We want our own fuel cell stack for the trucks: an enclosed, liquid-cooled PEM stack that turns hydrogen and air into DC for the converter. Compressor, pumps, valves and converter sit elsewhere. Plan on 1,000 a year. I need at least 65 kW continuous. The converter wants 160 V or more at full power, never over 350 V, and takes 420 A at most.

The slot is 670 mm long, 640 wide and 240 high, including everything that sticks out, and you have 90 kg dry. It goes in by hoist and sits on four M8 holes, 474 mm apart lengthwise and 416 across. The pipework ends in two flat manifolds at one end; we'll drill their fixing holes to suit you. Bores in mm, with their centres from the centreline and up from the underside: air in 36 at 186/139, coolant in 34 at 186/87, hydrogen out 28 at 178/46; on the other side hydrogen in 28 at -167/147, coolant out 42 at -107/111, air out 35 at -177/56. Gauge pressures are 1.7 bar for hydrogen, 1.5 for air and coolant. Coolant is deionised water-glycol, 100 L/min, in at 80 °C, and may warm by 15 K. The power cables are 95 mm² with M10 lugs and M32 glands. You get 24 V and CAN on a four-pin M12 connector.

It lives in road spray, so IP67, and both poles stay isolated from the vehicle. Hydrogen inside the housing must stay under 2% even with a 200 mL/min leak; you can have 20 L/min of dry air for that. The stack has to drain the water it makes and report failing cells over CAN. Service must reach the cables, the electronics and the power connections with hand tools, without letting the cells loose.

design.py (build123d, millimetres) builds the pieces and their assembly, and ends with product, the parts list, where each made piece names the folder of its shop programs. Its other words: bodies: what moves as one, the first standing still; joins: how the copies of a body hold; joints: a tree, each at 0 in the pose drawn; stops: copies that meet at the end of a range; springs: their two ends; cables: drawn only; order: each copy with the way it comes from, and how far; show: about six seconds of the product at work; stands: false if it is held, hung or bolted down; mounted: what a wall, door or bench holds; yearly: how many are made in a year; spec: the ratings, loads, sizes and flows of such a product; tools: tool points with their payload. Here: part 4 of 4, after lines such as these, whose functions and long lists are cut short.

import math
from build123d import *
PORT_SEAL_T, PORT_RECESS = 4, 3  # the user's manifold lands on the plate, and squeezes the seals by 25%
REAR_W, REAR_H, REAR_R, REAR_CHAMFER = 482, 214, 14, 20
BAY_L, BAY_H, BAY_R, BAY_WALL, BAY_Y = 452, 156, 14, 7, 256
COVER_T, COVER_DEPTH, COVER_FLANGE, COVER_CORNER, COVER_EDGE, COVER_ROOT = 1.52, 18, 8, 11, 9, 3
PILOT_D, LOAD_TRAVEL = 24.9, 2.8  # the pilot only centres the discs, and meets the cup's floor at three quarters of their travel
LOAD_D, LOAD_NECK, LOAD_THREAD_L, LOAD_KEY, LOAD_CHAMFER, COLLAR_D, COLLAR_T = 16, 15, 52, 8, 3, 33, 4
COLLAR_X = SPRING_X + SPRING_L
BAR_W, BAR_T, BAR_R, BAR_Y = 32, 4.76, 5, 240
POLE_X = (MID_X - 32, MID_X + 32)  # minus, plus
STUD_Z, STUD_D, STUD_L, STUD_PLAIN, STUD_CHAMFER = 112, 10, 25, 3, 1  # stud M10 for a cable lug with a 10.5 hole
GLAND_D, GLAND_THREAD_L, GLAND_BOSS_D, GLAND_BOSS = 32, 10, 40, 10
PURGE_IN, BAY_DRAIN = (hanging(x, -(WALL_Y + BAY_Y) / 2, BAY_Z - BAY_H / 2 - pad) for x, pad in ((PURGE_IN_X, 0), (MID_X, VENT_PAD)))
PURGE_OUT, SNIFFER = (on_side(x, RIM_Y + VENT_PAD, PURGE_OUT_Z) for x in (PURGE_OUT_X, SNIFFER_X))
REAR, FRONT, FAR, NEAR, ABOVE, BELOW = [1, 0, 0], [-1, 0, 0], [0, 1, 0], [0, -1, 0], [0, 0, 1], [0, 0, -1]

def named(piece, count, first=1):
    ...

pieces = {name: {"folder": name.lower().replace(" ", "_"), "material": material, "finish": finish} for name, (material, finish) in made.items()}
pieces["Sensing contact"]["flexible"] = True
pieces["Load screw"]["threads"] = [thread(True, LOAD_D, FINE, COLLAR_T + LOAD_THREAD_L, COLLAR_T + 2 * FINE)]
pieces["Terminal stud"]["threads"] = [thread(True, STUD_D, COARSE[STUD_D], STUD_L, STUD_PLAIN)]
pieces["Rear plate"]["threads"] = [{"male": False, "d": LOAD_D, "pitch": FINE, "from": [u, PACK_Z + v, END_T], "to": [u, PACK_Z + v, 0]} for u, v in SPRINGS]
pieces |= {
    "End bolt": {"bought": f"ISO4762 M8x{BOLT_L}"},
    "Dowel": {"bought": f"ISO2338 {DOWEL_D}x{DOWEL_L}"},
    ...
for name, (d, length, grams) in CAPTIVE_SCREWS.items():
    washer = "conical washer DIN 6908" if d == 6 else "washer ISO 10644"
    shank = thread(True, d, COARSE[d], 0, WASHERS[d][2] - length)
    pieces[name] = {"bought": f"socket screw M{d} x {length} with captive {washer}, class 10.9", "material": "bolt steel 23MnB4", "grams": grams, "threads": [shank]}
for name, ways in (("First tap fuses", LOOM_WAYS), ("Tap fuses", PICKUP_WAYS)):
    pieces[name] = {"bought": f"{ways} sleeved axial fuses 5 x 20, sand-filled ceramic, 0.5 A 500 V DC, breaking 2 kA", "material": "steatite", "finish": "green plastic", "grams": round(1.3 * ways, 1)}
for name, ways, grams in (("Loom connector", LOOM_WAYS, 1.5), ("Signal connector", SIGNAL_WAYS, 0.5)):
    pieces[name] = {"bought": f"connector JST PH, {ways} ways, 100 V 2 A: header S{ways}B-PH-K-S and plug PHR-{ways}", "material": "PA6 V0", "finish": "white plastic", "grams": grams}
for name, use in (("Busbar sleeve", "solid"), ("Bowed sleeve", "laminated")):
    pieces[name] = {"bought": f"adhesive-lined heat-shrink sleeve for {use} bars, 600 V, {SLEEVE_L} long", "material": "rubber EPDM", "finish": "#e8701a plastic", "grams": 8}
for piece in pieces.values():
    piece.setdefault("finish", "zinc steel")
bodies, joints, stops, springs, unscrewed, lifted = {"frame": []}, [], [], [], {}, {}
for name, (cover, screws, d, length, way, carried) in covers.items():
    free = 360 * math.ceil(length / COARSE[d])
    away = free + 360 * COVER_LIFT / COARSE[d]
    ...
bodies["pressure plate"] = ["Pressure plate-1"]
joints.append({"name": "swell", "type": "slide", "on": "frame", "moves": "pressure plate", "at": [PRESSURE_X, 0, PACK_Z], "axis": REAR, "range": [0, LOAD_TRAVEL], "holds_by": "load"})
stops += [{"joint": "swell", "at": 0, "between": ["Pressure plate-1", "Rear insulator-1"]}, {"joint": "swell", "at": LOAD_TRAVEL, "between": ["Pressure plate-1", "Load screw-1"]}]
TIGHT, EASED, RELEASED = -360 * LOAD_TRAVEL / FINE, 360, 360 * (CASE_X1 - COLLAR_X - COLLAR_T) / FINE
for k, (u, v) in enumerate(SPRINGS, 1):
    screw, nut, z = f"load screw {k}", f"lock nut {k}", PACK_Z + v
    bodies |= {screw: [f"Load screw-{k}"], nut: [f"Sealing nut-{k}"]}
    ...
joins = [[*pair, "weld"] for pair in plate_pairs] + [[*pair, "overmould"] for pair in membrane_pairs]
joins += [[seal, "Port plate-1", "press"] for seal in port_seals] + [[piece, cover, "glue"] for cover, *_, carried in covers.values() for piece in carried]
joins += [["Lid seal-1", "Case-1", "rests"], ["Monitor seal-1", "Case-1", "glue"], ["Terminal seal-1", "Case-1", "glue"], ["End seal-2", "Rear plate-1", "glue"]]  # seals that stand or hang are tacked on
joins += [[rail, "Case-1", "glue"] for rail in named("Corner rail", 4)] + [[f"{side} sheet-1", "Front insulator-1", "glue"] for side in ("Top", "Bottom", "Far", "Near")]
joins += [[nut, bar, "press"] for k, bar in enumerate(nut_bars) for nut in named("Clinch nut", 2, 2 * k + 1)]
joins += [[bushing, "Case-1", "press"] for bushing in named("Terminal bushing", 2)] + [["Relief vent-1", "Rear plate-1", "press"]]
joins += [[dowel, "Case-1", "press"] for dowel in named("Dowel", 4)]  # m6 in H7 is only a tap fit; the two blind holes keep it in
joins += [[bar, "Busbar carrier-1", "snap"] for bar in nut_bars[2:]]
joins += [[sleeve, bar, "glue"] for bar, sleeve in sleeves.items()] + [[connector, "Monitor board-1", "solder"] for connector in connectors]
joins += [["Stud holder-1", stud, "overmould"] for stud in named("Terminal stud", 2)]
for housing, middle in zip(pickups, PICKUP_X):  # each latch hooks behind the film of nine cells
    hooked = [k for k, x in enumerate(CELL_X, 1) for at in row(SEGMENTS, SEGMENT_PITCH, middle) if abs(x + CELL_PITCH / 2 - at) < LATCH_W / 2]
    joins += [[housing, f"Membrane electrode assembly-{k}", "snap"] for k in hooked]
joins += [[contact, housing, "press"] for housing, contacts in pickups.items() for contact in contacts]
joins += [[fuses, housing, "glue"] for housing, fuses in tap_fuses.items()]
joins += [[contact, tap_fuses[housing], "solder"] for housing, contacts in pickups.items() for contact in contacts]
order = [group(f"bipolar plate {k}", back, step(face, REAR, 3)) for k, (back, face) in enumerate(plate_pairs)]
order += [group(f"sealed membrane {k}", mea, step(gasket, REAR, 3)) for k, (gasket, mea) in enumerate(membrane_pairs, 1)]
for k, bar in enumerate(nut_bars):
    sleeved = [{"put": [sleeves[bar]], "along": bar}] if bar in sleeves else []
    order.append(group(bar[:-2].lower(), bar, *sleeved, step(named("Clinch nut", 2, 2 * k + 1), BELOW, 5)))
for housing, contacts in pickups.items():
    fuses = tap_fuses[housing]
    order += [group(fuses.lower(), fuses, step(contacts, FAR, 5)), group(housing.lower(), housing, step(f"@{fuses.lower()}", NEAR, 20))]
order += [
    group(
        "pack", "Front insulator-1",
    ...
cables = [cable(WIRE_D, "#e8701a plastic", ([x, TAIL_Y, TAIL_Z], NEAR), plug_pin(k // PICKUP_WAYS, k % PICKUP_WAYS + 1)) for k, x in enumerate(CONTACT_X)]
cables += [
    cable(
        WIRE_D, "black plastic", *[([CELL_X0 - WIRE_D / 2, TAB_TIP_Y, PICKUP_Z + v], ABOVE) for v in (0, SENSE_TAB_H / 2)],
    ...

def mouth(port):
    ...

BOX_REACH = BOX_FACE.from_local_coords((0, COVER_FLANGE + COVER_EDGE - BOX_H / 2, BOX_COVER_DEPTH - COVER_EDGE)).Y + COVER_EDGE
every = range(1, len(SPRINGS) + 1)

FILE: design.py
product = {
    "name": "PEM fuel cell stack",
    "yearly": 1000,
    "pieces": pieces,
    "bodies": bodies,
    "joins": joins,
    "joints": joints,
    "stops": stops,
    "springs": springs,
    "cables": cables,
    "order": order,
    "stands": False,
    "mounted": ["Case-1"],  # bolted to the vehicle's frame by its four feet
    "show": [
        {"move": unscrewed, "seconds": 1},
        {"move": lifted, "seconds": 2},
        {"move": {f"lock nut {k}": EASED for k in every}, "seconds": 0.5},
        {"move": {f"load screw {k}": EASED for k in every}, "seconds": 1},
        {"move": {f"load screw {k}": 0 for k in every}, "seconds": 1},
        {"move": {f"lock nut {k}": 0 for k in every}, "seconds": 0.5},
        {"move": {"swell": LOAD_TRAVEL / 2}, "seconds": 0.5},
    ],
    "spec": {
        "size": [round(PORT_SEAL_T - PORT_RECESS + COLLAR_X + COLLAR_T + LOAD_THREAD_L), round(BAY_Y + COVER_DEPTH + BOX_REACH), REAR_H],
        "grams": 79000,
        "volts": 198, "amps": 380, "ka": 2, "watts": 75000, "watts_lost": 67000, "cooling": "water-glycol", "ip": "IP67",
        "mates": [[f"Terminal stud-{k}", "stud M10", [x, BAR_Y + BAR_T, STUD_Z], FAR] for k, x in enumerate(POLE_X, 1)] + [[gland, f"gland M{GLAND_D}"] for gland in named("Cable gland", 2)],
        "swap": {"pull": ABOVE, "grip": "Case-1", "live": False, "tools": True},
        "flows": [
            {"of": "hydrogen", "bar": 1.7, "in": mouth("hydrogen in"), "out": mouth("hydrogen out")},
            {"of": "air", "bar": 1.5, "in": mouth("air in"), "out": mouth("air out")},
            {"of": "water-glycol", "bar": 1.5, "in": mouth("coolant in"), "out": mouth("coolant out")},  # deionised, and filled under vacuum
            {"of": "air", "bar": 0.02, "in": list(PURGE_IN.origin), "out": list(PURGE_OUT.origin)},  # purge
        ],
        "loads": [{"on": f"Load screw-{k}", "newtons": 9000, "way": REAR} for k in every],
    },
}
